# Caged drone for drone soccer

## Who and why
- Rental firms hire out match kits to schools and clubs. They need a ball-shaped, caged four-rotor drone with a pilot's camera.
- Beginners fly it into walls, floors and each other all day. Hire staff repair it at the counter.

## Goals
- Volume: 5,000 a year.
- Flight: 4 minutes of hovering at about 100 W. Level lift at least 1.5 times the weight.
- Knocks: a 3 m/s hit from any side, or a 2 m fall onto a hall floor, must leave it ready to fly.
- View: clear straight ahead. Camera adjustable from level to at least 20° up.
- Teams: switchable team colour, seen from ahead and behind.
- Take-off: stands upright on a flat floor by itself.
- Turnaround: pack changed without tools. Cage and propellers replaced with hand tools, without soldering.
- Stopping: rotors stop within 2 s of the pilot's switch or loss of radio. Power can be pulled by hand.

## Limits
- 200 mm class, under 300 g ready to fly (class rule).
- Must go into the hirer's rack bays, 230 mm in each direction.
- Dry indoor halls only.

## Must work with
- The hirer's chargers: four-cell, 15.2 V packs with an XT30 plug and a five-way balance plug of 2.5 mm pitch.
- 2.4 GHz transmitters and 5.8 GHz goggles, across a 50 m hall.
- A USB-C cable for set-up.

## Maker
- We are a plastics moulder with a small metal and electronics shop.
- No machine here cuts carbon-fibre laminate.

The designer's answer:

**What the hits ask for**

I budget 240 g. A 3 m/s hit then carries 0.5 × 0.24 × 3² = 1.1 J, and a 2 m fall 0.24 × 9.81 × 2 = 4.7 J. The fall is the hard case. Everything that can bend must bend before a strut reaches a blade, so I want a small body in the middle and as much air around it as the ball allows.

**Four rotors and a body in one ball**

I start with 51 mm three-blade propellers in guard rings 56.4 mm across. A square layout is the obvious one. If its motors reach as far out as mine, 62.6 mm from the centre, the square is 88.5 mm and the lane between left and right rings is 32 mm. A standard 20 × 20 mm stack has boards 32 mm wide, with no room for a cover, and a camera head in its fork is wider still. They would have to sit over or under the blades.

So I stretch the layout into a rectangle, with motors at x ±56 and y ±28. The lane grows to 112 − 56.4 = 55.6 mm, and boards, camera and battery all lie in it. Front and rear rings now all but touch, so a short web makes each side one twin duct. In plan the blade tips reach 62.6 + 25.3 = 87.9 mm from the centre. Beside them I make the cage struts 2.6 mm thick instead of 2.2 and stand some of their joints 1.8 mm further out, at 100.5 mm.

**Lift and supply**

I estimate 1.9 N from each rotor at 60,000 rpm. Lamp housings, arms and cage block perhaps a third of the front rotors' flow, and the front pair sets the limit in level flight: 4 × 1.9 × 2/3 = 5.1 N, or 2.2 times 240 g.

The winding follows from the 15.2 V pack, which I expect to sag to 13 V at a 25 A peak. A common 4,600 rpm/V motor needs 60,000 / 4,600 = 13.0 V of back EMF alone, which leaves nothing for its resistance. At 6,000 rpm/V it needs 10 V. Such a motor gives 1.6 mN m an ampere. At an estimated 7.2 A, less 0.5 A idle, that is 10.7 mN m against a peak rating of 11. A margin of 3 % is too thin for an estimate: the current must be measured on a thrust stand, and the flight board's speed limit lowered if it comes out higher. Torque falls in step with thrust, so hovering takes 10.7 / 2.2 = 4.9 mN m at the front motors, against 7.2 rated, at 5 A. The propeller sits straight on the bell, and the motor's own two bearings carry it. Each speed-controller channel is good for 15 A.

Hovering for four minutes at 100 W takes 6.7 Wh. A 500 mAh pack holds 7.6 Wh and weighs 50 g. It hangs under the plate, 44 mm behind the centre, and balances the camera, canopy and lamp housings ahead.

**A metal plate that reaches the cage**

The motors need one stiff, flat base. An arm is 6.4 mm wide, 1.5 mm thick and about 36.5 mm long outside the body. Full thrust bends it with 1.9 × 36.5 = 69 N mm, which gives 29 MPa and 0.24 mm of droop in 7075-T6 aluminium. Nylon at about 2 GPa would have to be over three times as thick for the same stiffness. Laminate is out, since we can't cut it. So the plate is cut by laser from aluminium sheet, countersunk at two holes and anodised. Four M2 screws clamp each motor directly to it, with no plastic in the joint to creep.

The plate runs on past each motor and past the pack, and ends in six tabs 4 mm wide. They sit 5.7 mm deep in sockets in the cage, so a blow there goes into metal and not into a duct or the battery.

**Where to split the ball**

An upper and a lower half would put a seam hoop across the front, about 32° below the level camera's axis and in a wide lens's picture. I split it into front and rear halves instead. The hoop becomes the ball's outline, 204 mm across, the front keeps a large opening, and both halves slide onto the tabs. Eight M2 screws and lock nuts close the seam. A flat on the hoop and three skids form the stand.

Both halves are moulded in PA6. Polycarbonate would freeze before it filled such long, thin struts. Below the plate a bracket of unfilled PA6 with a 1.5 mm web ties the body to four eyes in the seam. I estimate that a half-metre fall on its side strains it by about 18 % at one spot. Glass-filled nylon would crack there. Conditioned, unfilled nylon takes a set. A 3 m/s hit is nearly as hard and a 2 m fall four times as hard, so the bracket must be reshaped there until it springs back from both. A two-rod stay links the tower's roof to the top of the front opening.

**Covers, camera and lamps**

At 5,000 sets a year all our own plastic pieces are injection moulded, most with drafted walls of about 1 mm. Ducts, the two low lamp housings and the tower are PA6, because they brace each other and take knocks. The outer shells are PC-ABS, the strip under the canopy is TPU and the lenses are clear polycarbonate. The camera's fork and the power socket's clamp are glass-filled for stiffness.

The camera head turns on two M2 screws, which clamp it in its fork. Its underside meets the canopy at 0° and at 25°. Five lamps face ahead and one faces back, each on its own line from the light board.

**Wires and aerials**

Three 26 AWG leads run along each arm under a tie. Two 18 AWG leads join the speed controller to the XT30 socket at the plate's tail. The pack has no fuse of its own, and the speed controller can't limit a short circuit. A sag of 2.2 V at 25 A means 0.088 ohm, so a short would draw 15.2 / 0.088 = 173 A. A 30 A fuse therefore sits between the socket's positive pin and the red lead; it carries the 25 A peak. The camera lead has slack for the tilt. The video dipole stands behind the head, and the receiver's whip rises through the tower's low rear part, with the plate as its ground plane.

**Building and mending**

Bracket, ducts and motors go onto the plate first, then the speed controller, whose leads are soldered while it lies open. The flight board follows, then radio units, camera seat, lower body, canopy and camera head. Next come the light board and the other four front lamps. The tower goes down over the wired stack, and a 110 mm loop in the tail lamp's lead lets it be plugged in beforehand. Propellers, stay, cage and battery come last. At the counter, eight seam screws free the cage, and two more free each propeller.

**Check against the brief**

- Rack bay of 230 mm: met, at 204 × 192 × 200 mm. The 200 mm class isn't shown: the seam hoop and the raised joints beside the rotors stand 2 mm outside it on each side. I must ask the hirer what tolerance the class rule gives; if it is less than 4 mm on the diameter, both must come in.
- Under 300 g: the budget is 240 g, but my piece-by-piece estimates add up to about 275 g. To be weighed. The changes still to be made have 25 g to share, and the larger pack alone may take 20 g, so weight must be saved elsewhere.
- Four minutes at 100 W: missed. At 240 g it uses 88 % of the pack. At 275 g hovering takes about 100 × (275 / 240)^1.5 = 123 W, or 8.2 Wh in four minutes, and the pack holds 7.6. It needs a larger pack, sized from the weighed drone's hover power, and a deeper lower body to take it. The added weight hangs behind the rear motors and falls on them.
- Lift of 1.5: 2.2 by estimate, or 1.9 at 275 g. At 300 g, evenly balanced, it is 1.7, and the front motors need 6.2 mN m to hover. A motor rated for 4 A gives only 5.6, so I choose one rated for 5 A, which gives 7.2. To be tested.
- 3 m/s hit: missed at the worst place. A slanting blow from above may bring a strut to a duct or blade from about 0.8 J. The struts over the rotors must be stouter, sized by drop tests for the 2 m fall too.
- 2 m fall: missed. There are 54 mm between body and hoop. I expect the body to meet the floor from about 1 m, and struts to reach the blades from 2 m. The cage is a wearing part. The lower body also needs a soft TPU foot, proved in 2 m drops.
- Clear view and 20° of tilt: met, at 0 to 25°. Straight ahead stays clear, but at full tilt the opening's top bar shows about 17° above the lens axis, and the stay's sockets about 22° to each side of it.
- Team colour ahead and behind: to be tested. Lamps face both ways. Their lenses are moulded clear, since an amber tint would dull a blue team's colour.
- Standing upright: met. The hoop's flat and the skids reach 28 mm to each side and 23 mm ahead and behind. Even with nothing ahead to balance it, the pack would shift the centre of gravity by only 50 × 44 / 240 = 9 mm.
- Pack without tools: met, by strap and plug through the rear window, which is 45 mm wide for a pack of 30 × 19 mm.
- Cage and propellers with hand tools: met, though the cage must come off to reach the propellers.
- Stop within 2 s: to be tested. Pulling the XT30 removes all power: met.
- 50 m of radio and video: to be tested.
- Charger plugs: met, with four cells, 15.2 V, an XT30 and a five-way balance plug of 2.5 mm pitch.
- USB-C: to be tested. The tower has an opening for the plug, but it lies over 70 mm inside the cage's rear window. If fingers can't seat the plug there, a fixed extension must bring the socket out to the window.
- Dry halls: met. Boards and motors are not sealed, so it must stay indoors.
- 5,000 a year: the processes suit it. In the cage moulds, the steep steps where bars cross will wear first and may leave flash, so they need hardened inserts that can be changed.

One more weak spot remains. The cage's windows pass a finger, so the ball may be handled only when disarmed. The flight board is therefore set to stop the rotors and disarm by itself whenever the ball has landed or overturned. Flights must show that a knock in the air doesn't trip it.

The model that follows doesn't yet have the reshaped bracket, the stouter struts, the soft foot, the larger pack with its deeper lower body, or the saving in weight. All of them hold up its release.

design.py (build123d, millimetres) builds the pieces and their assembly, and ends with product, the parts list, where each made piece names the folder of its shop programs. Its other words: bodies: what moves as one, the first standing still; joins: how the copies of a body hold; joints: a tree, each at 0 in the pose drawn; holds_by: the pair that keeps a setting, or hand, or load; flexible: thin and springy; stops: copies that meet at the end of a range; cables: drawn only; order: each copy with the way it comes from, and how far; show: about six seconds of the product at work; yearly: how many are made in a year; spec: the ratings, loads, sizes and flows of such a product; drives: what moves each axis; balances: it walks, flies, swims or balances. Part 1 of 3:

FILE: design.py
"""Caged soccer ball drone of the 200 mm class. Heights and places count from the ball's centre; the nose points to -Y."""
from functools import cache
from itertools import combinations, pairwise
from math import atan, cos, degrees, pi, radians, sin, tan

from build123d import *


DRAFT, LONG_DRAFT = 1, 0.6
SHUT_OFF = 3                                            # lean of the edges of notches, along which the mould's halves shut on each other
WALL, POD_WALL = 1, 0.8
ROOT_R = WALL / 2                                       # inside corners between walls
PILOT_D, CLEAR_D, BOSS_D, WELL_D = 1.8, 2.4, 4.5, 4.7    # for 2.2 mm thread-forming screws
M2, M2_CLEAR = 2, 2.2
UP, DOWN, FORE, AFT = Vector(0, 0, 1), Vector(0, 0, -1), Vector(0, -1, 0), Vector(0, 1, 0)
SIDES = (1, -1)

# Cage
NODE_R = 98.7                                           # the sphere of the struts' centres
STRUT_R, JOINT_R, FLARE = 1.1, 1.5, 4
STOUT_R, BULGE = 1.3, 1.8                               # beside the rotors the struts are stouter, and stand further out
RING_R, SMALL_RING_R, RING_BAR = 4.6, 3.3, 1.25
WEB_PROUD, WEB_GAP = 0.05, 0.6                          # webs in the crotches that would lock the mould
RING_LEAN = 0.7                                         # share of its place's tilt by which a ring leans
HOOP_IN, HOOP_OUT, HOOP_H = 100, 102, 1.4               # the seam hoop is the ball's round outline
FLAT_ANGLE, SKID_L, SKID_T = 16, 23, 1.7                # it stands on a flat of the hoop and on three skids
FLAT_IN, FLAT_OUT = (radius * cos(radians(FLAT_ANGLE)) for radius in (HOOP_IN, HOOP_OUT))
LUG_R, LUG_D, LUG_H = 97.4, 4.6, 3.2                    # seam lugs
PLAIN_LUGS, EYE_LUGS, DOWEL_LUG, DOWEL_D = (30, 150), (90, 110), 50, 2
EYE_T = 2
SIDE_PROP, CHIN_PROP, PROP_END_R = (24.9, -65.4, 0.2), (4.3, -45.6, -30.3), 1.2
STAY_SOCKET_Y, STAY_SOCKET_R, STAY_PEG_D, STAY_PEG_L = -83, 1.95, 1.8, 5
# Six tabs of the centre plate stand in sockets of the two halves, which the seam screws draw onto them: one beside each rotor and two at the tail
SIDE_SOCKET, TAIL_SOCKET, SOCKETS = (85, 45), (26, 90), ("S", "T")    # from the middle, and from the seam
SOCKET_RING_R, SOCKET_R, SOCKET_L, SOCKET_FLOOR, TAB_W, TAB_PLAY = 2.3, 3.3, 7.2, 1.4, 4, 0.15
# Nodes of one side: degrees from the half's pole, and degrees round from the top. Capitals are rings, ' is the other side.
FRONT_NODES = dict(
    A=(55, 0), B=(48, 25), C=(38.5, 44.5), D=(18, 82), E=(40.5, 103.5), F=(71, 100), G=(35.5, 150), H=(22.5, 180), I=(69, 0), J=(70, 180),
    a=(46.5, 11), b=(34.5, 21), c=(27.5, 14), crown=(27.2, 0), d=(24, 15), e=(25, 44), f=(45, 53), g=(58, 44), h=(52.5, 67), i=(63, 33), j=(65, 50),
    l=(60, 13), m=(60, 62), n=(52.5, 81), o=(66, 69), q=(64.5, 86), r=(52, 90), s=(54, 122), t=(65, 112), u=(60, 138), v=(65, 128), w=(46, 130),
    x=(45, 158), y=(52, 148), aa=(60, 151), bb=(50, 170), cc=(58, 168), dd=(68, 171),
    p20=(70, 20), p40=(71, 40), p60=(72, 60), p80=(75, 80), p120=(71, 120), p140=(70, 140), p160=(69, 159), S=SIDE_SOCKET)
# The strut beside each front socket runs through it, since no steel would stand between the two
FRONT_STRUTS = ("I A a B C b a", "b c crown", "c d e C f g i B", "e D E F S q n h f", "n r E s t F", "A l", "I p20 l", "p20 i p40 j g", "j p60 o p80 q",
                "j m h", "m o", "r S", "E G H", "G w s u y x G", "t p120 v p140 u", "s v", "x bb bb'", "bb cc aa y", "cc dd J", "p140 aa p160 dd")
FRONT_RIBS = ("I", "p20", "p40", "p60", "p80", "F", "p120", "p140", "p160", "J")    # from these a rib runs to the hoop
FRONT_BULGE, FRONT_STOUT = "h m n o q r".split(), "f h j m n o q r p80 F S".split()
REAR_NODES = dict(
    C=(58, 46), G=(53, 148), K=(23, 36), L=(33, 88), M=(49, 106), S=SIDE_SOCKET, T=TAIL_SOCKET,
    a=(39, 17), b=(48, 29), c=(60, 31), d=(41, 46), e=(40, 59), f=(54.5, 64), g=(16, 74), h=(51, 86), i=(38, 122), j=(25, 138), k=(33, 166),
    v50=(67, 50), v70=(61, 70), v90=(64, 85), v110=(64, 113), v130=(70, 132), v150=(65, 152), v170=(71, 170),
    p0=(76, 0), p20=(76, 20), p40=(74, 40), p60=(74, 60), p80=(74, 80), p100=(73, 100), p120=(74, 120), p160=(73, 160))
REAR_STRUTS = ("a' a b c p20 p0", "a K K'", "K d C c", "p40 v50 C f e d", "K g", "g L e", "f v70 h", "L h S v90", "S v110", "h M i L", "g T j i G k j", "k k'",
               "v50 p60", "v70 p80 v90 p100 v110 p120 v130 G", "v150 p160 v170 v170'", "v110 M", "v150 G v170")
REAR_RIBS = ("p0", "p20", "p40", "p60", "p80", "p100", "p120", "v130", "p160", "v170")
REAR_BULGE, REAR_STOUT = "f h v70 v90".split(), "d e f h v50 v70 v90 v110 p60 p80 p100 C L S".split()
SMALL_RINGS = ("B", "I", "J")
GATE_PAD_D, GATE_PAD_H = 2, 0.1                         # flat for the sprue on each half's highest point

PLATE_TOP, PLATE_T = -4, 1.5
PLATE_BOTTOM, PLATE_MID = PLATE_TOP - PLATE_T, PLATE_TOP - PLATE_T / 2
PLATE_OUTLINE = [(17, -81.5), (20, -78), (21.5, -37), (24.5, -33), (24.5, -27), (22.5, -23), (22.5, 21), (15, 35), (15, 69)]
NOSE_WINDOW, WINDOW_R = [(10.6, -78.5), (10.6, -67.5), (17.5, -67.5), (17.5, -56.2)], 2.5
PLATE_WINDOWS = [(-42.5, 36, 14.6), (-21, 32, 16), (0, 37, 14), (18.5, 32, 11), (43.5, 22, 25)]    # y, width, length
ARM_ROOT, ARM_W, PAD_R, SHAFT_HOLE_D, EAR_PAD_W, CORNER_R, TAB_CORNER_R = (19, 12), 6.4, 7.6, 4, 6.4, 1.2, 0.8
OUTRIGGER_W, FORK_ROOT, FORK_W, KNEE_GAP = 5.6, (11, 62), 4.8, 3.4    # from each motor and from the tail to a tab; its knee stands this far from the socket's mouth
STRAP_X, STRAP_Y, STRAP_W, STRAP_T = 15.6, 44, 10, 1

# Rotors. The motor's own heights count from its mounting face, which lies on the plate.
ROTOR_X, ROTOR_Y = 56, 28
MOTOR_Z = PLATE_TOP
MOTOR_PCD, PROP_PITCH_HOLES, PROP_PILOT_D = 9, 5, 1.5   # 14xx motor face: 4 x M2 on 9; T-mount propeller: 2 x M2, 5 apart
BASE_D, BASE_T, COLLAR_D, CLIP_D, CLIP_ROOM = 16, 3.2, 6.8, 3.6, 1.2
BASE_VENT_R, BASE_VENT_L, VENT_W, LEAD_NOTCH_W = 5.7, 4.6, 2.2, 4.2
STATOR_D, STATOR_Z, STATOR_H, SLOTS, POLES = 14, 5.7, 4, 9, 12
SHAFT_D, SHAFT_TOP, AIR_GAP, MAGNET_T = 2, 16.5, 0.2, 1
BELL_D, BELL_Z, BELL_SEAM, BELL_TOP, BELL_BORE, ROOF_Z, STEM_D = 17.4, 4.4, 10.9, 11.9, 16.4, 11.1, 2.9
HUB_D, HUB_Z, HUB_H = 9.6, 13.5, 4
BELL_VENTS, BELL_VENT_R, BELL_VENT_L, BELL_VENT_W = 6, 6, 4, 2.1
BLADES, BLADE_PITCH, BLADE_Z, CAMBER = 3, 38, 1.5, 0.05
BLADE = [(3.6, 4, 1.3, 22), (8, 6.6, 1, None), (13, 9.4, 0.8, None), (18, 9.6, 0.7, None), (22, 7.8, 0.55, None), (24.4, 4.8, 0.45, None), (25.3, 2.4, 0.35, None)]    # radius, chord, thickness, angle
CAP_D, CAP_T, CAP_H, CAP_PIN_L = 10.8, 1.6, 3.4, 0.8
FOOT_D, FOOT_END_D, FOOT_H, FOOT_SCREW_R = 20, 16.2, 6, 12.2

# Twin duct: edges of its band as (distance from the middle, height)
DUCT_IN, DUCT_OUT, DUCT_DRAFT = 26.5, 28.2, 0.6
DUCT_TOP = [(51, 0), (44, 5), (36, 10), (28, 13.6), (14, 18.6), (0, 22.3)]
DUCT_UNDER = [(43, PLATE_TOP), (35, 0), (28, 5.5), (18, 11.6), (8, 14.3)]
SEAT_BORE, SEAT_D, SEAT_H = BASE_D + 0.3, 19.4, 2.4     # the ring that centres each band on its motor
SPOKES, SPOKE_W, SPOKE_T, RIB_T, RIB_TOP = (-20, 50), 3.4, 1.5, 1.2, -0.8    # degrees from straight ahead, outward positive
POST_R, POST_D, POST_COLLAR_D, POST_COLLAR_H, POST_BOSS_TOP = 18.1, 6.4, 7.6, 2.4, -1.5
BRACE_X, BRACE_Z, DUCT_PILOT_L = 39, 15.8, 7
LAMP_X, LAMP_Y, LAMP_Z, LAMP_D = 73.8, -57, 4.7, 11.8
POCKET_D, POCKET_L, LEDGE_D, LENS_D, LENS_T, LENS_LEG, LENS_DOME_D = 8, 5.6, 6.4, 8.2, 1.2, 1.9, 6
GATE_ROOM, GATE_NOTCH_W = 0.5, 2                        # room for the mark of a lens's gate, at its lower edge
SPOT_D, SPOT_T = 7.6, 0.8                               # lamp boards
PLUG_HOLE_D, PLUG_SLOT_W = 5.6, 3.2                     # ways for a lamp's JST SH plug of 4 x 2.8

# Pods
POD_X, POD_Y, POD_R, POD_SEAM = 47, -45, 17, -16.5
POD_PROFILE = [(16.8, -28.3), (14.5, -30.2), (13.9, -35.3), (12.7, -36.5)]    # radius, height
LID_TOP, LID_R, DISH_R, DISH_Z = -13.3, 13.6, 10.6, -14.3
POD_ROOT, POD_ARM_W, POD_ARM_FLOOR, POD_EAR_T = (21, -30), 8, -26.5, 1.7
ARM_BAND, ARM_BAND_PROUD = (-24, -14.4), 0.22           # a raised band along each side of the arm
BAR_W, BAR_H, BAR_Z, BAR_LEDGE, BAR_PROUD = 13.2, 3.5, -22.3, 0.5, 0.4
BAR_BOARD, BAR_BOARD_Y = (15, 6, 1), -10.8
POST_SCREW_SEAT = -18.3                                 # the tips of a post's two screws stay 0.8 apart

BRACKET = [(17.4, PLATE_BOTTOM), (62, PLATE_BOTTOM), (94.6, -0.6), (94, -4.4), (86.7, -16), (84.4, -20.5), (90.3, -29.9), (88, -31.6), (81.4, -23.6), (77.5, -27.5), (71, -33),
           (38.5, -40), (26, -38), (23, -36), (17.4, -36)]
BRACKET_WINDOWS = [[(22, -15.5), (41, -15.5), (41, -26.5), (22, -26.5)], [(44, -16), (70, -16), (70, -30), (44, -35.5)],
                   [(25.5, -30), (36.5, -31.5), (37, -35.5), (25.5, -32.5)]]
BRACKET_SCREW_X, BRACKET_WEB, BRACKET_RIM, BRACKET_BOSS_H = 27, 1.5, 3.4, 10
FLANGE_W, FLANGE_T, BRIDGE_Z = 8.4, 1.5, -17.5          # its top flange, and its middle inside the lower body
BRACKET_GATE = Vector(0, PLATE_BOTTOM - FLANGE_T)

TOWER_W, TOWER_L, TOWER_R, SHOULDER_Z, TOWER_WALL = 42.4, 41, 3, 35, 0.8
TURRET = [(18, SHOULDER_Z), (15.4, 41.5), (15, 45.6), (13.8, 46.8)]    # radius, height
TURRET_TOP = TURRET[-1][1]
COLUMN, COLUMN_TOP = (19.2, 18), 16.5
BRACE_EDGE, BRACE_T, GUSSET_X, GUSSET_Z = [(20, 32), (23, 32), (28.8, 25), (35.4, 18)], 1.6, 34.5, -1.8
ARCH, ARCH_W, ARCH_T = [(20, 21), (28, 18), (34, BRACE_Z)], 8, 1.5
GUSSET_RIB_X, GUSSET_RIB_T, GUSSET_RIB_W = 25.5, 1.3, 5.6
ANNEX_W, ANNEX_END, ANNEX_TOP = 31, 35, 5.6
WIRE_NOTCH_Y, NOTCH_W, NOTCH_H, SIDE_NOTCH_H = 10.5, 8, 6.5, 22
USB_Z, TAIL_LAMP_Z, TAIL_LAMP_Y = 9.9, 26, 25
STAY_AT, STAY_KNEE, STAY_SCREW_X, STAY_PAD_W, STAY_T, STAY_SEAT = (8.6, -9), -16, 4.5, 6.6, 2.4, 1.8

# Board stack, 20 x 20 standard, and what is bought for it
STACK, BOARD_W, BOARD_T, GROMMET_H, GROMMET_HOLE, NUT_H, STANDOFF_H = 20, 32, 1.6, 6.6, 3, 1.6, 8
ESC_Z = PLATE_TOP + NUT_H + (GROMMET_H - BOARD_T) / 2
FLIGHT_Z = ESC_Z + GROMMET_H
STANDOFF_Z = PLATE_TOP + NUT_H + 2 * GROMMET_H
LIGHT_Z, LIGHT_T, BOARD_CORNER = STANDOFF_Z + STANDOFF_H, 0.8, 3
PHASE_X, PHASE_PITCH, POWER_X, POWER_Y = 14.6, 2.6, 2.5, 14.4
PLUG_H, CORE_D = 4.3, 0.5                               # keyed sockets of 1 mm pitch, their wires, and where they stand
FLIGHT_SOCKETS = dict(esc=(0, -12), camera=(-3.6, -4.6), video=(4.3, -4.6), light=(-3.6, 2.6), buzzer=(3.6, 2.6), receiver=(-12, 0), sensor=(12, 0))
LIGHT_SOCKETS = dict(duct=(11.6, 3.5), pod=(11.6, -3.5), beacon=(0, -11.6), tail=(0, 11.6), input=(0, -4.6))
XT30, XT30_AT, XT30_GRIP = (10.2, 12, 5.2), (0, 68), (-3, 2.4, 0.5)    # XT30U: width, length, height; its grip's place, width and depth
CLAMP_X, CLAMP_Y, CLAMP_L, CLAMP_T = 7.7, XT30_AT[1] + XT30_GRIP[0], 5.6, 1.2
SINK_D = 4.4                                            # the clamp's screws are sunk flush, since the pack lies under them
PHASE_D, POWER_D = 1.3, 2.4                             # silicone wire, 26 and 18 AWG
FUSE_W, FUSE_L = 3.4, 10                                # in its sleeve, between the socket's positive pin and the red lead
TIE_W, TIE_T, ARM_TIE_X, SPOKE_TIE_R, HEAD_TIE = 1.8, 0.5, 34, 20, (0, 7.2, -6)
CAPACITOR_AT, CAPACITOR_D, CAPACITOR_L = (9.8, 27), 8, 12
MODULE_T, RECEIVER_AT = 1.8, (-9.3, 27.5)
ANTENNA_AT, ANTENNA_D, ANTENNA_L, ANTENNA_STEM = (0, -28.6), 2.6, 26, 7    # half a wave at 5.8 GHz
WHIP_AT, WHIP_D, WHIP_L = (-11.6, 30.8), 1.4, 31        # a quarter wave at 2.4 GHz
VTX_AT, BUZZER_D, BUZZER_H, BUZZER_PIN = (0, -35), 9, 5.5, 2
BATTERY, BATTERY_Y, PACK_VOLTS = (30, 60, 19), 44, 15.2
GRIP_PAD, GRIP_PAD_R, GRIP_PAD_Y = (26, 6, 2.5), 2, (27.5, 59.2)

# Canopy: rows of (height, right half of the outline), and how far the inside lies below and within each
CANOPY = [(-2.5, [(20, -83), (23.3, -76.5), (23.9, -58), (23.9, -27), (21.5, -21.2)]),
          (0.7, [(19.8, -81.8), (22.9, -75.8), (23.5, -58), (23.5, -27), (21.3, -21.3)]),
          (4.8, [(17, -74.2), (20.6, -70.5), (22.4, -58), (22.4, -27), (20.5, -21.5)]),
          (7.6, [(14.8, -67.5), (17.3, -65), (18.8, -58), (18.8, -27), (17.5, -21.7)])]
CANOPY_INSIDE = [(1, 0.95), (0.6, 0.95), (0.6, 0.95), (0.9, 0.3)]
CANOPY_RIM, CANOPY_TOP = CANOPY[0][0], CANOPY[-1][0]
TONGUE, TONGUE_Z, TONGUE_HEEL = [(-80.6, 10, 1.2), (-89, 7.3, -3.2)], -5.2, -83.6    # y, half width, top
STUD_Y, STUD_D, STUD_BORE = -85, 5.2, 2.6
CANOPY_BOSS, CORNER_NOTCH, CORNER_END = (14, -71), [(19.2, -3), (22.6, 0.6), (26, 0.6), (26, -3)], -74
BUMPER_W, BUMPER_PROUD, LOOP_W, LOOP_Z, LOOP_T = 3.6, 0.35, 9, -9.9, 0.9
SIDE_TRIM = [(25.9, -4), (25.7, 2.2), (24.9, 4.6)]     # outer edge, height

# Camera head: sizes from its tilt axis
PIVOT_Y, PIVOT_Z, TILT = -52, 19.7, 25
HEAD_W, HEAD_UP, HEAD_ARCH, HEAD_CORNER = 29.6, 13.3, 40, 2.6
HEAD_DOWN = PIVOT_Z - CANOPY_TOP
FACE_Y, FACE_CHAMFER, FACE_T, SEAM_Y, BACK_Y, LIP_T, LIP_L = -14, 2.1, 1.5, -8, 11, 1.15, 1.2
VENT_AT, VENT_SIZE, VENT_SLANT = (11.3, 5.6), (2.3, 6.4), 4
BEZEL_D, BEZEL_L, BEZEL_SPIGOT = 18.9, 3.5, 16.4
CAMERA_W, CAMERA_Y, BARREL_D, BARREL_END, GLASS_D = 19, (-5.5, 3.5), 14, -16.6, 11    # 19 mm micro camera, M12 lens, M2 side holes
CHEEK_X, CHEEK_T, CHEEK_W, SEAT_SCREW = 15.35, 1.5, 9.4, (7.1, -53)
STUD_SNAP_D, STUD_SNAP_X, FORK_LEAD = 3.6, 14.05, 0.6   # the face's two studs click into the rear shell; the fork's lead-in
STUD_SNAP_H, STUD_SNAP_LEAD = 0.6, 30                   # a ramp on each stud's leading side lifts the shell's wall
BEACON_W, BEACON_L, BEACON_TOP, BEACON_Z, BEACON_WINDOW = 12.8, 15.5, 27.2, 21.3, (9.3, 8.3, 2.4)
NECK_W, SADDLE_W, SADDLE_T = 5.6, 24, 1.1

TUB = [(8.3, -48.2), (8.9, -50), (14.2, -50), (16.9, -43), (16.9, 34)]
TUB_FLOOR, TUB_CHAMFER, TUB_END, EAR_W, EAR_T = -29.4, 1.8, (28, 20), 5.6, 1.5
BATTERY_STOP_X, BATTERY_STOP_Z = 8.6, -13               # two walls take the pack's flat end
ROUND_BASE_R, ROUND_BASE_Z = 15.2, -42.3
TUB_VENT, TUB_VENT_Y = (24, 24), -30                    # air for the video transmitter above it
FRONT_BAR, SENSOR_Y, SENSOR_Z, SENSOR_D = (-13.4, -16.6), -46.8, -20.2, 6.8
CHIN_W, CHIN_Z = 13.6, -32.6
GUARD = [(16.8, -20.7), (14.2, -22.6), (11.2, -26.3), (8.9, -26.3), (8.9, -28.3), (11, -28.9), (13.2, -27.8), (16.1, -24.2)]
GUARD_Y, GUARD_END, GUARD_PEG, GUARD_PEG_D = -51.8, -47.4, (12.5, -26.2), 1.6
TETHER_Y, TETHER_Z, TETHER_D, TETHER_BORE, TETHER_TAB, TETHER_TILT = -54, -26, 9.6, 5.4, (7, 2), 11


def slope(angle):
    return tan(radians(angle))


def polar(radius, angle):
    """A place at that angle from straight ahead, toward +X."""
    return Vector(radius * sin(radians(angle)), -radius * cos(radians(angle)))


def both(half):
    """A whole outline from its right half."""
    return half + [(-x, y) for x, y in reversed(half)]


def inset(points, by):
    """An anticlockwise polygon, moved inward."""
    corners = [Vector(p) for p in points]
    normals = [UP.cross(b - a).normalized() for a, b in zip(corners, corners[1:] + corners)]
    return [tuple(p + (m + n) * (by / (1 + m.dot(n))))[:2] for p, m, n in zip(corners, normals[-1:] + normals, normals)]


def tiers(rows, plane=Plane.XY):
    """A faceted solid through rows of (height, polygon)."""
    return Solid.make_loft([Wire.make_polygon([plane.from_local_coords((x, y, z)) for x, y in points]) for z, points in rows], True)


def prism(points, start, end, plane=Plane.XY, draft=0):
    """A polygon drawn out from start to end, narrowing by its draft."""
    if sum(a[0] * b[1] - b[0] * a[1] for a, b in zip(points, points[1:] + points)) < 0:
        points = points[::-1]
    return tiers([(start, points), (end, inset(points, abs(end - start) * slope(draft)))], plane)


def block(x, y, z, draft=0):
    """A box between pairs of limits, narrowing from the first height to the second."""
    return prism([(x[0], y[0]), (x[1], y[0]), (x[1], y[1]), (x[0], y[1])], *z, draft=draft)


def slab(width, length, radius, rows, plane=Plane.XY):
    """A solid with rounded corners through rows of (height, inset)."""
    wires = []
    for z, by in rows:
        with BuildSketch() as row:
            RectangleRounded(width - 2 * by, length - 2 * by, max(radius - by, 0.3))
        wires.append(row.face().outer_wire().moved(plane.offset(z).location))
    return Solid.make_loft(wires, True)


def peg(at, way, length, d, draft=DRAFT):
    """A boss, peg or hole: d across where it starts, narrowing by its draft."""
    plane = Plane(Vector(at), z_dir=way)
    return Solid.make_cone(d / 2, d / 2 - length * slope(draft), length, plane) if draft else Solid.make_cylinder(d / 2, length, plane)


def turned(profile, plane=Plane.XY):
    """A solid of revolution from (radius, height) points."""
    return Solid.revolve(Face(Wire.make_polygon([(r, 0, z) for r, z in profile])), 360, Axis.Z).moved(plane.location)


def pilot(at, way, depth):
    """Pilot hole with its lead-in."""
    return turned([(0, -0.1), (CLEAR_D / 2, -0.1), (PILOT_D / 2, 0.4), (PILOT_D / 2 - depth * slope(LONG_DRAFT), depth), (0, depth)], Plane(Vector(at), z_dir=way))


def facing(y):
    """The upright plane at y whose normal points ahead: its coordinates are x and z."""
    return Plane((0, y, 0), x_dir=(1, 0, 0), z_dir=FORE)


def inside_corners(part):
    """The edges at which two faces meet in a sharp hollow corner."""
    def hollow(edge):
        at = edge @ 0.5
        normals = [face.normal_at(at) for face in faces[edge]]
        return len(normals) == 2 and normals[0].get_angle(normals[1]) > 35 and part.is_inside(at + (normals[0] - normals[1]) * 0.03)

    faces = {}
    for face in part.faces():
        for edge in face.edges():
            faces.setdefault(edge, []).append(face)
    return ShapeList(filter(hollow, faces))


def mirrored(part):
    with BuildPart() as other:
        add(part.mirror(Plane.YZ))
    return other.part


def on_ball(tilt, turn, radius=NODE_R):
    """A point of a cage half, whose seam is the XY plane and whose top is +Y."""
    return Vector(0, 0, radius).rotate(Axis.X, -tilt).rotate(Axis.Z, -turn)


def ring_place(nodes, name, side=1):
    """Centre, axis and radius of a ring."""
    if name in SOCKETS:
        return Vector(side * nodes[name][0], PLATE_MID, nodes[name][1]), UP, SOCKET_RING_R
    tilt, turn = nodes[name]
    radius, lean = SMALL_RING_R if name in SMALL_RINGS else RING_R, RING_LEAN * tilt
    return on_ball(tilt, side * turn, NODE_R - radius * sin(radians(tilt - lean))), on_ball(lean, side * turn, 1), radius


def lattice(nodes, struts, ribs, bulge, stout, props=()):
    """Both sides of a half: its joints, its rings, and its bars as (end, end, what each end meets, radius)."""
    def named(name, side):
        return (name[:-1], -side) if name.endswith("'") else (name, side)

    def spot(name, side):
        return ring_place(nodes, name, side)[0] if name.isupper() else on_ball(nodes[name][0], side * nodes[name][1], NODE_R + BULGE * (name in bulge))

    def end(name, side, toward):
        if not name.isupper():
            return spot(name, side)
        centre, axis, radius = ring_place(nodes, name, side)
        way = toward - centre
        return centre + (way - axis * way.dot(axis)).normalized() * radius

    def key(place):
        return tuple(round(c, 2) for c in place)

    def kind(name):
        return "ring" if name.isupper() else "joint"

    joints, rings, bars = {}, {}, {}
    for side in SIDES:
        for name in nodes:
            if name.isupper():
                rings[key(spot(name, side))] = ring_place(nodes, name, side)
            else:
                joints[key(spot(name, side))] = spot(name, side)
        for run in struts:
            for a, b in pairwise(named(name, side) for name in run.split()):
                p, q = end(*a, spot(*b)), end(*b, spot(*a))
                bars[key(p + q)] = p, q, kind(a[0]), kind(b[0]), STOUT_R if a[0] in stout and b[0] in stout else STRUT_R
        for name in ribs:
            foot = on_ball(90, side * nodes[name][1], HOOP_IN)
            if foot.Y < -FLAT_IN:
                foot = Vector(spot(name, side).X, -FLAT_IN)
            bars[key(foot)] = end(name, side, foot), foot, kind(name), "hoop", STRUT_R
        for name, (x, y, z) in props:
            tip = Vector(side * x, z, -y)
            bars[key(tip)] = end(name, side, Vector(tip.X, tip.Y, spot(name, side).Z)), tip, "ring", "tip", STRUT_R
    return list(joints.values()), list(rings.values()), list(bars.values())


def front_lattice():
    """The props run in from the rings beside and below the nose, to the bumper and the chin."""
    return lattice(FRONT_NODES, FRONT_STRUTS, FRONT_RIBS, FRONT_BULGE, FRONT_STOUT, (("D", SIDE_PROP), ("H", CHIN_PROP)))


def rear_lattice():
    return lattice(REAR_NODES, REAR_STRUTS, REAR_RIBS, REAR_BULGE, REAR_STOUT)


def strut(a, b, at_a, at_b, radius):
    """A round bar. It swells into a joint, ends inside a ring, runs through the hoop, or has a bead at its free tip."""
    length, axis = (b - a).length, (b - a).normalized()
    swell = [(0, 0.35), (JOINT_R - 0.12, 0.35), (radius, min(FLARE, length / 2 - 0.4))]
    ends = {"joint": swell, "ring": [(0, 0.2), (STRUT_R, 0.2)] + swell[-1:] * (radius > STRUT_R), "hoop": [(0, -1), (STRUT_R, -1)],
            "tip": [(0, -PROP_END_R), (0.8, -PROP_END_R), (PROP_END_R, -0.5), (STRUT_R, 3)]}
    plane = Plane(a, x_dir=(axis * a.dot(axis) - a).rotate(Axis((0, 0, 0), axis), 7), z_dir=axis)
    return turned(ends[at_a] + [(r, length - z) for r, z in reversed(ends[at_b])], plane)


def web(node, arms):
    """An arm is (direction, radius along it)."""
    flat = [Vector(way.X, way.Y) for way, _ in arms]
    (u, v), rises = (way.normalized() for way in flat), [way.Z / plan.length for (way, _), plan in zip(arms, flat)]
    sine, crotch = abs(u.cross(v).Z), Vector()
    if u.dot(v) < -0.8:
        return []
    for _ in range(3):
        r, s = (radius(max(crotch.dot(plan), 0) / plan.length ** 2) + WEB_PROUD for (_, radius), plan in zip(arms, flat))
        crotch = (u * s + v * r) / sine
    r, s = (radius(0) + WEB_PROUD for _, radius in arms)
    corners = [Vector(), (u - v * u.dot(v)) * (s / sine), crotch, (v - u * u.dot(v)) * (r / sine)]
    levels = [sorted((rises[0] * p.dot(u), rises[1] * p.dot(v))) for p in corners]
    if levels[2][1] - levels[2][0] < sum(WEB_GAP / plan.length for plan in flat):
        return []
    return [ConvexPolyhedron([node + p + UP * z for p, (low, high) in zip(corners, levels) for z in (low - 0.1, high + 0.1)], align=Align.NONE).solid()]


def webs(joints, rings, bars):
    def flared(length, root, radius):
        return lambda at: root + (radius - root) * min(max(at - 0.35, 0) / (min(FLARE, length / 2 - 0.4) - 0.35), 1)

    ends = [(a, b - a, what, radius) for p, q, at_p, at_q, radius in bars for a, b, what in ((p, q, at_p), (q, p, at_q))]
    found = []
    for node in joints:
        for pair in combinations([(way.normalized(), flared(way.length, JOINT_R - 0.12, radius)) for end, way, _, radius in ends if (end - node).length < 0.01], 2):
            found += web(node, pair)
    for end, way, what, radius in ends:
        if what == "ring":
            centre, axis, _ = min(rings, key=lambda ring: (ring[0] - end).length)
            for side in SIDES:
                chord = (end - centre).rotate(Axis((0, 0, 0), axis), side * 20) - (end - centre)
                found += web(end, ((way.normalized(), flared(way.length, STRUT_R, radius)), (chord.normalized(), lambda at: RING_BAR + WEB_PROUD)))
    return found


def ring_node(centre, axis, radius):
    inner, outer = (radius - RING_BAR, 0, 0), (radius + RING_BAR, 0, 0)
    section = Wire([Edge.make_three_point_arc(inner, (radius, 0, -RING_BAR), outer), Edge.make_three_point_arc(outer, (radius, 0, RING_BAR), inner)])
    return Solid.revolve(Face(section), 360, Axis.Z).moved(Plane(centre, z_dir=axis).location)


def lug_outline(turn):
    with BuildSketch() as lug:
        with BuildLine():
            Polyline((LUG_D / 2, LUG_R), (LUG_D / 2, HOOP_IN + 1.2), (-LUG_D / 2, HOOP_IN + 1.2), (-LUG_D / 2, LUG_R))
            ThreePointArc((-LUG_D / 2, LUG_R), (0, LUG_R - LUG_D / 2), (LUG_D / 2, LUG_R))
        make_face()
    face = lug.face().rotate(Axis.Z, -turn)
    return face if face.normal_at().Z > 0 else -face


def hoop():
    """Round, with a straight piece at the bottom."""
    with BuildSketch(Plane.XZ) as section:
        with BuildLine():
            Polyline((HOOP_IN + 0.8, HOOP_H), (HOOP_IN + 0.1, HOOP_H), (HOOP_IN + 0.05, 0), (HOOP_OUT, 0))
            RadiusArc((HOOP_OUT, 0), (HOOP_IN + 0.8, HOOP_H), -1.6)
        make_face()
    ends = [section.sketch.face().rotate(Axis.Z, side * FLAT_ANGLE - 90) for side in SIDES]
    return [Solid.revolve(ends[0], 360 - 2 * FLAT_ANGLE, Axis.Z), Solid.make_loft([end.outer_wire() for end in ends], True)]


def skid(top, foot):
    """A fin under a rib, level with the hoop's flat."""
    nose, sole = foot + (top - foot) * ((SKID_L + 3) / top.Z), 0.03 - FLAT_OUT
    fin = prism([(sole, 0), (sole + SKID_L * slope(LONG_DRAFT), SKID_L), (nose.Y, nose.Z), (foot.Y + 0.2, 1), (foot.Y - 0.3, 0)], foot.X - 2, foot.X + 2, Plane.YZ)
    return fin & block((foot.X - SKID_T / 2, foot.X + SKID_T / 2), (-110, -80), (0, 40), LONG_DRAFT)


def tab_socket(centre):
    """A cup under its ring, with a slot and its lead-in for one tab of the plate."""
    slot = [(-SOCKET_L, -0.35), (0.6 - SOCKET_L, -0.05), (-SOCKET_FLOOR, 0)]
    with BuildPart() as socket:
        add(turned([(0, 0.4), (SOCKET_RING_R, 0.4), (SOCKET_R, -0.1), (SOCKET_R - SOCKET_L * slope(DRAFT), -SOCKET_L), (0, -SOCKET_L)]))
        half = [(TAB_W / 2 + TAB_PLAY, side * (PLATE_T / 2 + TAB_PLAY)) for side in (-1, 1)]
        add(tiers([(z, inset(both(half), by)) for z, by in slot]), mode=Mode.SUBTRACT)
    return socket.part.solid().translate(centre)


def cage_half(joints, rings, bars, gate, extras, holes=()):
    """A lattice on its seam hoop, with its skids, its sockets and the lugs that the seam screws pass."""
    crotches, seam = webs(joints, rings, bars), hoop()
    skids = [skid(top, foot) for top, foot, _, meets, _ in bars if meets == "hoop" and foot.Y < 0.01 - FLAT_IN]
    sockets = [tab_socket(centre) for centre, _, radius in rings if radius == SOCKET_RING_R]
    with BuildPart() as half:
        add(seam)
        for side in SIDES:
            for turn in (*PLAIN_LUGS, *EYE_LUGS, DOWEL_LUG):
                extrude(lug_outline(side * turn), LUG_H, taper=2 * DRAFT)
        add([peg(on_ball(90, side * turn, LUG_R), UP, LUG_H, M2_CLEAR, 0) for side in SIDES for turn in PLAIN_LUGS + EYE_LUGS]
            + [block((-3, 3), (LUG_R - 4, HOOP_IN - 0.05), (-1, EYE_T / 2)).rotate(Axis.Z, side * turn) for side in SIDES for turn in EYE_LUGS] + list(holes), mode=Mode.SUBTRACT)
        ribs = [strut(*bar).split(Plane.XY) if bar[3] == "hoop" else strut(*bar) for bar in bars]
        add([*ribs, *extras, *sockets, peg(gate + UP * GATE_PAD_H, DOWN, 1, GATE_PAD_D, -10),
             *(Solid.make_sphere(JOINT_R, Plane(p, z_dir=p)) for p in joints),
             *(ring_node(*ring) for ring in rings), *crotches, *skids], clean=False)
    return half.part


def front_gate():
    tilt, turn = FRONT_NODES["D"]
    return ring_place(FRONT_NODES, "D")[0] + on_ball(RING_LEAN * tilt - 90, turn, RING_R) + UP * RING_BAR


def rear_gate():
    return on_ball(*REAR_NODES["g"]) + UP * JOINT_R


def stay_socket(side):
    """Where the stay plugs into the front cage, in the cage's own frame."""
    tilt, turn = FRONT_NODES["d"]
    return on_ball(tilt, side * turn)


def make_front_cage():
    depth = stay_socket(1).Z + STAY_SOCKET_Y
    bore, floor = STAY_PEG_D / 2 + 0.1, STAY_PEG_L + 0.3 - depth
    socket = [(0, 1.75), (1, 1.55), (1.7, 0.9), (STAY_SOCKET_R, 0), (STAY_SOCKET_R - 0.1, -depth), (bore + 0.25, -depth), (bore, 0.3 - depth), (bore - 0.02, floor), (0, floor)]
    return cage_half(*front_lattice(), front_gate(), [turned(socket, Plane(stay_socket(side))) for side in SIDES],
                     [peg(on_ball(90, side * DOWEL_LUG, LUG_R), UP, LUG_H, DOWEL_D + 0.2, 0) for side in SIDES])


def make_rear_cage():
    dowel = [(0, 1), (DOWEL_D / 2, 1), (DOWEL_D / 2, -1.8), (DOWEL_D / 2 - 0.4, -2.4), (0, -2.4)]
    return cage_half(*rear_lattice(), rear_gate(), [turned(dowel, Plane(on_ball(90, side * DOWEL_LUG, LUG_R))) for side in SIDES])


def motor_holes():
    return [polar(MOTOR_PCD / 2, 45 + 90 * k) for k in range(4)]


def stack_holes():
    return [(a * STACK / 2, b * STACK / 2) for a in SIDES for b in SIDES]


def rotor_places():
    """Front left, front right, rear right, rear left."""
    return [Vector(a * ROTOR_X, b * ROTOR_Y) for a, b in ((-1, -1), (1, -1), (1, 1), (-1, 1))]


def knee(socket):
    """Where a finger of the plate turns into its tab."""
    return Vector(socket[0], socket[1] - SOCKET_L - KNEE_GAP)


def foot_screw(a=1, b=1):
    """On the outrigger, from its motor; a and b take it to the other corners."""
    way = (knee(SIDE_SOCKET) - Vector(ROTOR_X, ROTOR_Y)).normalized()
    return Vector(a * way.X, b * way.Y) * FOOT_SCREW_R


def plate_holes():
    """(x, y, diameter) of every round hole."""
    feet = [tuple(Vector(ROTOR_X, b * ROTOR_Y) + foot_screw(1, b))[:2] for b in SIDES]
    tapping = [CANOPY_BOSS, POD_ROOT, SEAT_SCREW, COLUMN, (COLUMN[0], -COLUMN[1]), (BRACKET_SCREW_X, 0), (CLAMP_X, CLAMP_Y), *feet]
    return ([(side * x, y, CLEAR_D) for side in SIDES for x, y in tapping] + [(x, y, M2_CLEAR) for x, y in stack_holes()]
            + [((at + hole).X, (at + hole).Y, M2_CLEAR) for at in rotor_places() for hole in motor_holes()] + [(at.X, at.Y, SHAFT_HOLE_D) for at in rotor_places()])


def plate_outline():
    """Each arm runs on past its motor to the cage, and so does a fork at the tail: a blow there goes into the plate, not into a duct or the pack."""
    fingers = [(a, b, (ROTOR_X, ROTOR_Y), SIDE_SOCKET, OUTRIGGER_W) for a in SIDES for b in SIDES] + [(a, 1, FORK_ROOT, TAIL_SOCKET, FORK_W) for a in SIDES]
    with BuildSketch() as plate:
        Polygon(*both(PLATE_OUTLINE), align=None)
        fillet([v for v in plate.vertices() if v.Y < FORK_ROOT[1]], 2.5)
        SlotCenterToCenter(2 * BRACKET_SCREW_X, EAR_PAD_W)
        for at in rotor_places():
            root = Vector(ARM_ROOT[0] * at.X / ROTOR_X, ARM_ROOT[1] * at.Y / ROTOR_Y)
            SlotCenterPoint((root + at) / 2, at, ARM_W)
            with Locations(at):
                Circle(PAD_R)
        for a, b, root, socket, width in fingers:
            start, end = Vector(a * root[0], b * root[1]), Vector(a * knee(socket).X, b * knee(socket).Y)
            SlotCenterPoint((start + end) / 2, end, width)
        fillet([v for v in plate.vertices() if is_corner(plate.face(), v)], CORNER_R)
        for a, b, _, socket, _ in fingers:
            tip = socket[1] - SOCKET_FLOOR - 0.1
            tab = both([(TAB_W / 2, knee(socket).Y), (TAB_W / 2, tip - 1), (TAB_W / 2 - 0.5, tip)])
            Polygon(*[(a * socket[0] + x, b * y) for x, y in tab][::b], align=None)
        fillet([v for v in plate.vertices() if is_corner(plate.face(), v)], TAB_CORNER_R)
        with BuildSketch(mode=Mode.SUBTRACT) as nose:
            Polygon(*both(NOSE_WINDOW), align=None)
            fillet(nose.vertices(), WINDOW_R)
        for y, width, length in PLATE_WINDOWS:
            with Locations((0, y)):
                RectangleRounded(width, length, WINDOW_R, mode=Mode.SUBTRACT)
    return plate.sketch


def is_corner(face, vertex):
    a, b = [e.tangent_at(k) for e in face.edges() for k in (0, 1) if (e @ k - Vector(vertex)).length < 1e-4]
    return abs(a.dot(b)) < 0.99


def make_centre_plate():
    with BuildPart() as plate:
        extrude(plate_outline(), PLATE_T)
        add([peg((x, y, 0), UP, PLATE_T, d, 0) for x, y, d in plate_holes()], mode=Mode.SUBTRACT)
        with Locations(Rot(180, 0, 0)), Locations(*((side * CLAMP_X, -CLAMP_Y) for side in SIDES)):
            CounterSinkHole(CLEAR_D / 2, SINK_D / 2, PLATE_T, 90)
    return plate.part


def make_motor_base():
    """The fixed half of a bought 1404 motor: base, bearing tube and wound stator."""
    top, bore = STATOR_Z + STATOR_H, SHAFT_D / 2 + 0.02
    with BuildPart() as base:
        with BuildSketch(Plane.XZ):
            Polygon((CLIP_D / 2 + 0.2, 0), (BASE_D / 2 - 0.3, 0), (BASE_D / 2, 0.3), (BASE_D / 2, BASE_T), (COLLAR_D / 2, BASE_T), (COLLAR_D / 2, STATOR_Z), (4, STATOR_Z), (4, top),
                    (bore, top), (bore, CLIP_ROOM), (CLIP_D / 2 + 0.2, CLIP_ROOM), align=None)
        revolve()
        with BuildSketch():
            with Locations(*motor_holes()):
                Circle(M2 / 2)
            with PolarLocations(BASE_VENT_R, 3, -90, 270):
                SlotOverall(BASE_VENT_L, VENT_W, rotation=90)
            with Locations((VENT_W / 2 - BASE_VENT_R, 0)):
                RectangleRounded(6, LEAD_NOTCH_W, VENT_W / 2, align=(Align.MAX, Align.CENTER))
        extrude(amount=BASE_T, mode=Mode.SUBTRACT)
        with BuildSketch(Plane.XY.offset(STATOR_Z)):
            Circle(STATOR_D / 2)
            Circle(STATOR_D / 2 - 0.5, mode=Mode.SUBTRACT)
            with PolarLocations(STATOR_D / 2, SLOTS, 180 / SLOTS):
                Rectangle(2, 1, mode=Mode.SUBTRACT)
            with PolarLocations(5.2, SLOTS):
                Rectangle(3, 1.2)
        extrude(amount=STATOR_H)
        coil = slab(2.6, STATOR_H + 2, 1.2, [(4.1, 0), (6.3, 0)], Plane.YZ.shift_origin((0, 0, STATOR_Z + STATOR_H / 2)))
        add([coil.rotate(Axis.Z, 360 / SLOTS * k) for k in range(SLOTS)])
    return base.part


def make_motor_bell():
    """The turning half, balanced by its maker: bell, magnets, shaft and clip."""
    stem, clip = STATOR_Z + STATOR_H + 0.02, CLIP_ROOM - 0.02
    with BuildPart() as bell:
        with BuildSketch(Plane.XZ):
            Polygon((0, clip - 0.8), (CLIP_D / 2, clip - 0.8), (CLIP_D / 2, clip), (SHAFT_D / 2, clip), (SHAFT_D / 2, stem), (STEM_D / 2, stem), (STEM_D / 2, ROOF_Z), (BELL_BORE / 2, ROOF_Z),
                    (BELL_BORE / 2, BELL_Z), (BELL_D / 2, BELL_Z), (BELL_D / 2, BELL_SEAM - 0.15), (BELL_D / 2 - 0.15, BELL_SEAM), (BELL_D / 2, BELL_SEAM + 0.15), (BELL_D / 2, BELL_TOP - 0.5),
                    (BELL_D / 2 - 0.5, BELL_TOP), (HUB_D / 2, BELL_TOP), (HUB_D / 2, HUB_Z - 0.2), (HUB_D / 2 - 0.2, HUB_Z), (PROP_PILOT_D / 2, HUB_Z),
                    (PROP_PILOT_D / 2, SHAFT_TOP - 0.3), (PROP_PILOT_D / 2 - 0.3, SHAFT_TOP), (0, SHAFT_TOP), align=None)
        revolve()
        with BuildSketch(Plane.XY.offset(ROOF_Z)):
            with PolarLocations(PROP_PITCH_HOLES / 2, 2, 90):
                Circle(M2 / 2)
            with PolarLocations(BELL_VENT_R, BELL_VENTS):
                SlotOverall(BELL_VENT_L, BELL_VENT_W, rotation=90)
        extrude(amount=HUB_Z - ROOF_Z, mode=Mode.SUBTRACT)
        with BuildSketch(Plane.XY.offset(STATOR_Z - 0.2)):
            Circle(BELL_BORE / 2 + 0.1)
            Circle(STATOR_D / 2 + AIR_GAP, mode=Mode.SUBTRACT)
            with PolarLocations(STATOR_D / 2 + MAGNET_T, POLES):
                Rectangle(2.5, 0.7, mode=Mode.SUBTRACT)
        extrude(amount=STATOR_H + 0.4)
    return bell.part


def blade_planes():
    """The plane of each section of a blade that lies along +X and turns anticlockwise; its x runs along the chord."""
    angles = [angle or degrees(atan(BLADE_PITCH / (2 * pi * radius))) for radius, _, _, angle in BLADE]
    return [Plane((row[0], 0, BLADE_Z), x_dir=AFT.rotate(Axis.X, angle), z_dir=(1, 0, 0)) for row, angle in zip(BLADE, angles)]


@cache
def make_propeller_ccw():
    """A catalogue propeller: thin cambered blades with a sharp trailing edge."""
    upper, sections = [(-0.5, 0.06), (-0.25, 0.3), (0, 0.45), (0.22, 0.5), (0.42, 0.34)], []    # along the chord, and share of the thickness
    outline = [*upper, (0.5, 0), *((u, -v) for u, v in reversed(upper))]
    for plane, (_, chord, thickness, _) in zip(blade_planes(), BLADE):
        points = [plane.from_local_coords((u * chord, v * thickness + CAMBER * chord * (0.6 - 4 * u * u))) for u, v in outline]
        sections.append(Wire([Edge.make_spline(points, parameters=list(range(len(points)))), Edge.make_line(points[-1], points[0])]))
    blade = Solid.make_loft(sections)
    with BuildPart() as propeller:
        add(turned([(0, 0), (HUB_D / 2, 0), (HUB_D / 2 - HUB_H * slope(DRAFT), HUB_H), (0, HUB_H)]).rotate(Axis.Z, 180 / BLADES))
        add([blade.rotate(Axis.Z, 360 / BLADES * k) for k in range(BLADES)])
        with BuildSketch():
            Circle(PROP_PILOT_D / 2 + 0.03)
            with PolarLocations(PROP_PITCH_HOLES / 2, 2, 90):
                Circle(M2 / 2 + 0.05)
        extrude(amount=HUB_H, mode=Mode.SUBTRACT)
    return propeller.part


def make_propeller_cw():
    with BuildPart() as propeller:
        add(make_propeller_ccw().mirror(Plane.XZ))
    return propeller.part


def make_propeller_cap():
    """Its pin centres it in the propeller's bore."""
    with BuildPart() as cap:
        add(turned([(0, -CAP_PIN_L), (PROP_PILOT_D / 2 - 0.25, -CAP_PIN_L), (PROP_PILOT_D / 2, 0.3 - CAP_PIN_L), (PROP_PILOT_D / 2, 0), (CAP_D / 2, 0),
                    (CAP_D / 2 - 0.06, CAP_H - 0.2), (CAP_D / 2 - 0.3, CAP_H), (CAP_D / 2 - 0.8, CAP_H), (CAP_D / 2 - 0.86, CAP_T), (0, CAP_T)]))
        with PolarLocations(PROP_PITCH_HOLES / 2, 2, 90):
            Cylinder(M2_CLEAR / 2, 2 * CAP_T, mode=Mode.SUBTRACT)
    return cap.part


def foot_room(wall):
    """The way of the motor screws through the foot."""
    return turned([(0, 0), (FOOT_D / 2 - wall, 0), (FOOT_D / 2 - wall - 0.1, -0.4), (FOOT_END_D / 2 - wall + 0.3, -3), (FOOT_END_D / 2 - wall, -FOOT_H), (0, -FOOT_H)])


def foot_pilot():
    return pilot((FOOT_SCREW_R, 0, 0), DOWN, FOOT_H)

def make_motor_foot():
    """A skirt round the heads of the motor screws, which bear on the plate itself. Its boss takes the duct's screw, and two lugs straddle the outrigger."""
    with BuildPart() as foot:
        with BuildSketch(Plane.XZ):
            with BuildLine():
                Polyline((FOOT_END_D / 2, -FOOT_H), (0, -FOOT_H), (0, 0), (FOOT_D / 2, 0), (FOOT_D / 2 - 0.05, -0.8))
                RadiusArc((FOOT_D / 2 - 0.05, -0.8), (FOOT_END_D / 2, -FOOT_H), -6.5)
            make_face()
        revolve()
        add([peg((FOOT_SCREW_R, 0, 0), DOWN, FOOT_H, BOSS_D + 0.2), block((FOOT_END_D / 2 - 0.4, FOOT_SCREW_R), (-0.8, 0.8), (0, 0.4 - FOOT_H), DRAFT)])
        jaw = OUTRIGGER_W / 2 + TAB_PLAY
        add([block((FOOT_SCREW_R - 1.2, FOOT_SCREW_R + 1.2), (-jaw - WALL, jaw + WALL), (0, -WALL), DRAFT),
             *(block((FOOT_SCREW_R - 1.2, FOOT_SCREW_R + 1.2), (side * jaw, side * (jaw + WALL)), (0, 1.2), 5) for side in SIDES)])
        add([foot_room(WALL), foot_pilot()], mode=Mode.SUBTRACT)
    return foot.part


def under_curve(curve, flat, reach=40):
    """All that lies under an edge of the duct's band: level beyond its first point, and over the flat in the middle."""
    (far, low), (near, high) = curve[0], curve[-1]
    with BuildPart() as under:
        with BuildSketch(Plane.YZ):
            with BuildLine():
                for side in SIDES:
                    Spline(*((side * y, z) for y, z in curve), tangents=((-side, 0.35), (-side, 0.02)))
                if flat:
                    Line((-near, high), (near, high))
                Polyline((far, low), (90, low), (90, -30), (-90, -30), (-90, low), (-far, low))
            make_face()
        extrude(amount=reach, both=True)
    return under.part


def duct_cones(radius, draft):
    return [peg((0, side * ROTOR_Y, PLATE_TOP), UP, 30, 2 * radius, draft).rotate(Axis((0, side * ROTOR_Y, 0), UP), 90 * side) for side in SIDES]


def lamp_pocket(at, way):
    """Seat of a lens, with the ledge that its board lies on."""
    ledge = LENS_T + LENS_LEG + SPOT_T
    return turned([(0, -0.1), (POCKET_D / 2 + 0.5, -0.1), (LENS_D / 2 + 0.1, 0.2), (LENS_D / 2 + 0.1, LENS_T), (POCKET_D / 2, LENS_T), (POCKET_D / 2 - 0.03, ledge), (LEDGE_D / 2, ledge),
                   (LEDGE_D / 2 - 0.05, POCKET_L), (0, POCKET_L)], Plane(Vector(at), z_dir=way))


def post_place():
    """From the front right motor."""
    return polar(POST_R, SPOKES[0])


@cache
def make_right_duct():
    """Two guard bands, low ahead of and behind the ball's middle and high between the rotors. The origin lies between the motors."""
    lamp, lug = Vector(LAMP_X - ROTOR_X, LAMP_Y, LAMP_Z), BRACE_X - ROTOR_X
    with BuildPart() as duct:
        add(duct_cones(DUCT_OUT, DUCT_DRAFT))
        add(block((-6, 6), (-4, 4), (10, 26), 3 * DRAFT))
        add(under_curve(DUCT_TOP, False), mode=Mode.INTERSECT)
        add(prism([(lug - 2.8, -3), (lug + 2, -7), (-5, -3), (-5, 3), (lug + 2, 7), (lug - 2.8, 3)], 13, BRACE_Z))
        add(under_curve(DUCT_UNDER, True), mode=Mode.SUBTRACT)
        add(turned([(0, 0), (LAMP_D / 2 - 0.7, 0), (LAMP_D / 2 - 0.15, 0.6), (LAMP_D / 2 + 0.1, 17), (0, 17)], Plane(lamp, x_dir=UP, z_dir=AFT)))
        add(duct_cones(DUCT_IN, -DUCT_DRAFT), mode=Mode.SUBTRACT)
        add([lamp_pocket(lamp, AFT), peg(lamp + AFT * 4, AFT, 13.5, PLUG_HOLE_D, LONG_DRAFT)], mode=Mode.SUBTRACT)
        add(peg((lug, 0, DUCT_UNDER[-1][1]), DOWN, 4.6, BOSS_D))
        with BuildSketch(Plane.XY.offset(PLATE_TOP)):
            for side in SIDES:
                with Locations((0, side * ROTOR_Y)):
                    for angle in SPOKES:
                        Rectangle(SPOKE_W, DUCT_IN + 0.6, rotation=angle if side < 0 else 180 - angle, align=(Align.CENTER, Align.MAX))
        extrude(amount=SPOKE_T)
        with BuildSketch(Plane.XY.offset(PLATE_TOP)):
            for side in SIDES:
                motor, screw = AFT * (side * ROTOR_Y), foot_screw(1, side)
                SlotCenterPoint(motor + screw / 2, motor + screw, BOSS_D + 0.5)
                with Locations(motor):
                    Circle(SEAT_D / 2)
        extrude(amount=SEAT_H)
        rib = block((-RIB_T / 2, RIB_T / 2), (-DUCT_IN - 0.6, 0.6 - SEAT_D / 2), (PLATE_TOP + SPOKE_T, RIB_TOP), DRAFT)
        add([rib.rotate(Axis.Z, angle if side < 0 else 180 - angle).translate((0, side * ROTOR_Y)) for side in SIDES for angle in SPOKES])
        post = post_place() + FORE * ROTOR_Y
        add(peg(post + UP * PLATE_TOP, UP, POST_BOSS_TOP - PLATE_TOP, POST_D))
        add([peg(post + UP * POST_BOSS_TOP, UP, 2, WELL_D, -DRAFT), peg(post + UP * PLATE_TOP, UP, 3, M2_CLEAR, 0), pilot((lug, 0, BRACE_Z), DOWN, DUCT_PILOT_L)], mode=Mode.SUBTRACT)
        for side in SIDES:
            motor = Vector(0, side * ROTOR_Y, PLATE_TOP)
            add([turned([(0, 0), (SEAT_BORE / 2, 0), (SEAT_BORE / 2 + 0.03, SEAT_H - 0.5), (SEAT_BORE / 2 + 0.4, SEAT_H), (0, SEAT_H)], Plane(motor)),
                 peg(motor + foot_screw(1, side), UP, SEAT_H, CLEAR_D, 0)], mode=Mode.SUBTRACT)
    return duct.part


def make_left_duct():
    return mirrored(make_right_duct())


def lens_legs():
    """They hold the lamp board down on its ledge."""
    return [block((side * 2.4, side * 3.7), (-1.2, 1.2), (0.1, -LENS_LEG), DRAFT) for side in SIDES]


def make_round_lens():
    """Its gate lies on a flat of the rim, clear of the seat."""
    with BuildPart() as lens:
        with BuildSketch(Plane.XZ):
            with BuildLine():
                Polyline((0, LENS_T + 0.6), (0, 0), (LENS_D / 2, 0), (LENS_D / 2, LENS_T), (LENS_DOME_D / 2, LENS_T))
                TangentArc((0, LENS_T + 0.6), (LENS_DOME_D / 2, LENS_T), tangent=(1, 0))
            make_face()
        revolve()
        split(bisect_by=Plane.XZ.offset(LENS_D / 2 - GATE_ROOM), keep=Keep.BOTTOM)
        add(lens_legs())
    return lens.part


def make_beacon_lens():
    width, height, radius = BEACON_WINDOW
    with BuildPart() as lens:
        add(slab(width, height, radius, [(0, 0.1), (LENS_T, 0.1)]))
        add(turned([(0, LENS_T), (2, LENS_T), (1.2, LENS_T + 0.4), (0, LENS_T + 0.5)]))
        add(lens_legs())
    return lens.part


def make_spot_board():
    with BuildPart() as board:
        with BuildSketch():
            Circle(SPOT_D / 2)
        extrude(amount=SPOT_T)
    return board.part


def make_bar_board():
    with BuildPart() as board:
        with BuildSketch():
            Rectangle(*BAR_BOARD[:2])
        extrude(amount=BAR_BOARD[2])
    return board.part


def pod_post():
    """The post's place from the right pod's axis."""
    return post_place() + Vector(ROTOR_X - POD_X, -ROTOR_Y - POD_Y)


def pod_root():
    return Vector(POD_ROOT[0] - POD_X, POD_ROOT[1] - POD_Y)


def pod_form(wall=0, top=POD_SEAM):
    """The pod's bowl, that far inside its skin."""
    (r0, z0), (r1, z1), (r2, z2), (r3, z3) = POD_PROFILE
    return turned([(0, top), (POD_R - wall, top), (r0 - wall, z0 + wall / 2), (r1 - wall, z1 + wall / 2), (r2 - wall, z2 + wall / 2), (r3 - wall / 2, z3 + wall), (0, z3 + wall)]).rotate(Axis.Z, 45)


def pod_arm(start, end, rows):
    """Part of the arm, between two distances from the pod's axis."""
    way = pod_root().normalized()
    return slab(end - start, POD_ARM_W, POD_ARM_W / 2 - 0.3, rows, Plane(way * ((start + end) / 2), x_dir=way, z_dir=UP))


def pod_channel():
    way, half = pod_root().normalized(), POD_ARM_W / 2 - 1.4
    return prism([(12, -half), (pod_root().length - 3.6, -half), (pod_root().length - 3.6, half), (12, half)], POD_ARM_FLOOR + POD_WALL, -5, Plane((0, 0, 0), x_dir=way, z_dir=UP), -LONG_DRAFT)


def pod_wells():
    """Where the two screws go up into the pod."""
    root, post, low = pod_root(), pod_post(), POD_PROFILE[-1][1] - 1
    return [peg(root + UP * (PLATE_BOTTOM - POD_EAR_T), DOWN, 20, WELL_D - 0.2, -LONG_DRAFT), peg(post + UP * POST_SCREW_SEAT, DOWN, POST_SCREW_SEAT - low, WELL_D - 0.4, -LONG_DRAFT)]


def bar_window(by=0):
    """Half way through the wall it steps in to a ledge, on which the lens lies."""
    plane = facing(0).shift_origin((0, 0, BAR_Z))
    seat = slab(BAR_W, BAR_H, 0.9, [(POD_R + 1, by - 0.1), (POD_R - 4, by + 0.15)], plane).cut(peg((0, 0, BAR_Z - 5), UP, 10, 2 * POD_R - POD_WALL, 0))
    return seat.fuse(slab(BAR_W, BAR_H, 0.9, [(POD_R + 0.5, by + BAR_LEDGE - 0.1), (POD_R - 4, by + BAR_LEDGE + 0.1)], plane))


@cache
def make_right_pod():
    """A lamp bowl on a channel arm; the origin lies on the bowl's axis."""
    root, post, floor = pod_root(), pod_post(), POD_PROFILE[-1][1] + POD_WALL
    way, (board_w, board_h, board_t), (low, high) = root.normalized(), BAR_BOARD, ARM_BAND
    with BuildPart() as holder:
        for side in SIDES:
            add(block((side * 6.7, side * 9), (BAR_BOARD_Y - board_t - 3.4, BAR_BOARD_Y + 1.1), (BAR_Z + board_h / 2 + 0.6, floor - 0.3), -LONG_DRAFT))
        add(pod_form(POD_WALL / 2), mode=Mode.INTERSECT)
        add(block((-board_w / 2 - 0.2, board_w / 2 + 0.2), (BAR_BOARD_Y - board_t - 0.2, BAR_BOARD_Y + 0.05), (BAR_Z - board_h / 2, POD_SEAM), -LONG_DRAFT), mode=Mode.SUBTRACT)
    with BuildPart() as pod:
        add(pod_arm(8, root.length + POD_ARM_W / 2, [(POD_ARM_FLOOR, 0.6), (POD_ARM_FLOOR + 0.4, 0.11 + ARM_BAND_PROUD), (low - 0.2, 0.08 + ARM_BAND_PROUD), (low, 0.08), (POD_SEAM, 0),
                                                     (high, 0.03), (high + 0.2, 0.03 + ARM_BAND_PROUD), (PLATE_BOTTOM, 0.12 + ARM_BAND_PROUD)]))
        add(prism([(0, LID_TOP + 0.6), (POD_R - 1, LID_TOP + 0.6), (root.length - 4.6, PLATE_BOTTOM), (root.length - 4.6, 0), (0, 0)], -6, 6, Plane((0, 0, 0), x_dir=way, z_dir=way.cross(UP))), mode=Mode.SUBTRACT)
        add(peg((0, 0, POD_SEAM), UP, 10, 2 * POD_R + 0.4, -2 * DRAFT), mode=Mode.SUBTRACT)
        add(pod_form())
        add([pod_form(POD_WALL, POD_SEAM + 1), pod_channel()], mode=Mode.SUBTRACT)
        add([holder.part, peg(post + UP * (floor - 0.3), UP, DISH_Z - POD_WALL - floor + 0.3, 6.9, LONG_DRAFT)])
        add([*pod_wells(), bar_window(), peg(root + UP * PLATE_BOTTOM, DOWN, 3, CLEAR_D, 0), peg(post + UP * DISH_Z, DOWN, DISH_Z - POST_SCREW_SEAT + 1, M2_CLEAR, 0)], mode=Mode.SUBTRACT)
    return pod.part


def make_left_pod():
    return mirrored(make_right_pod())
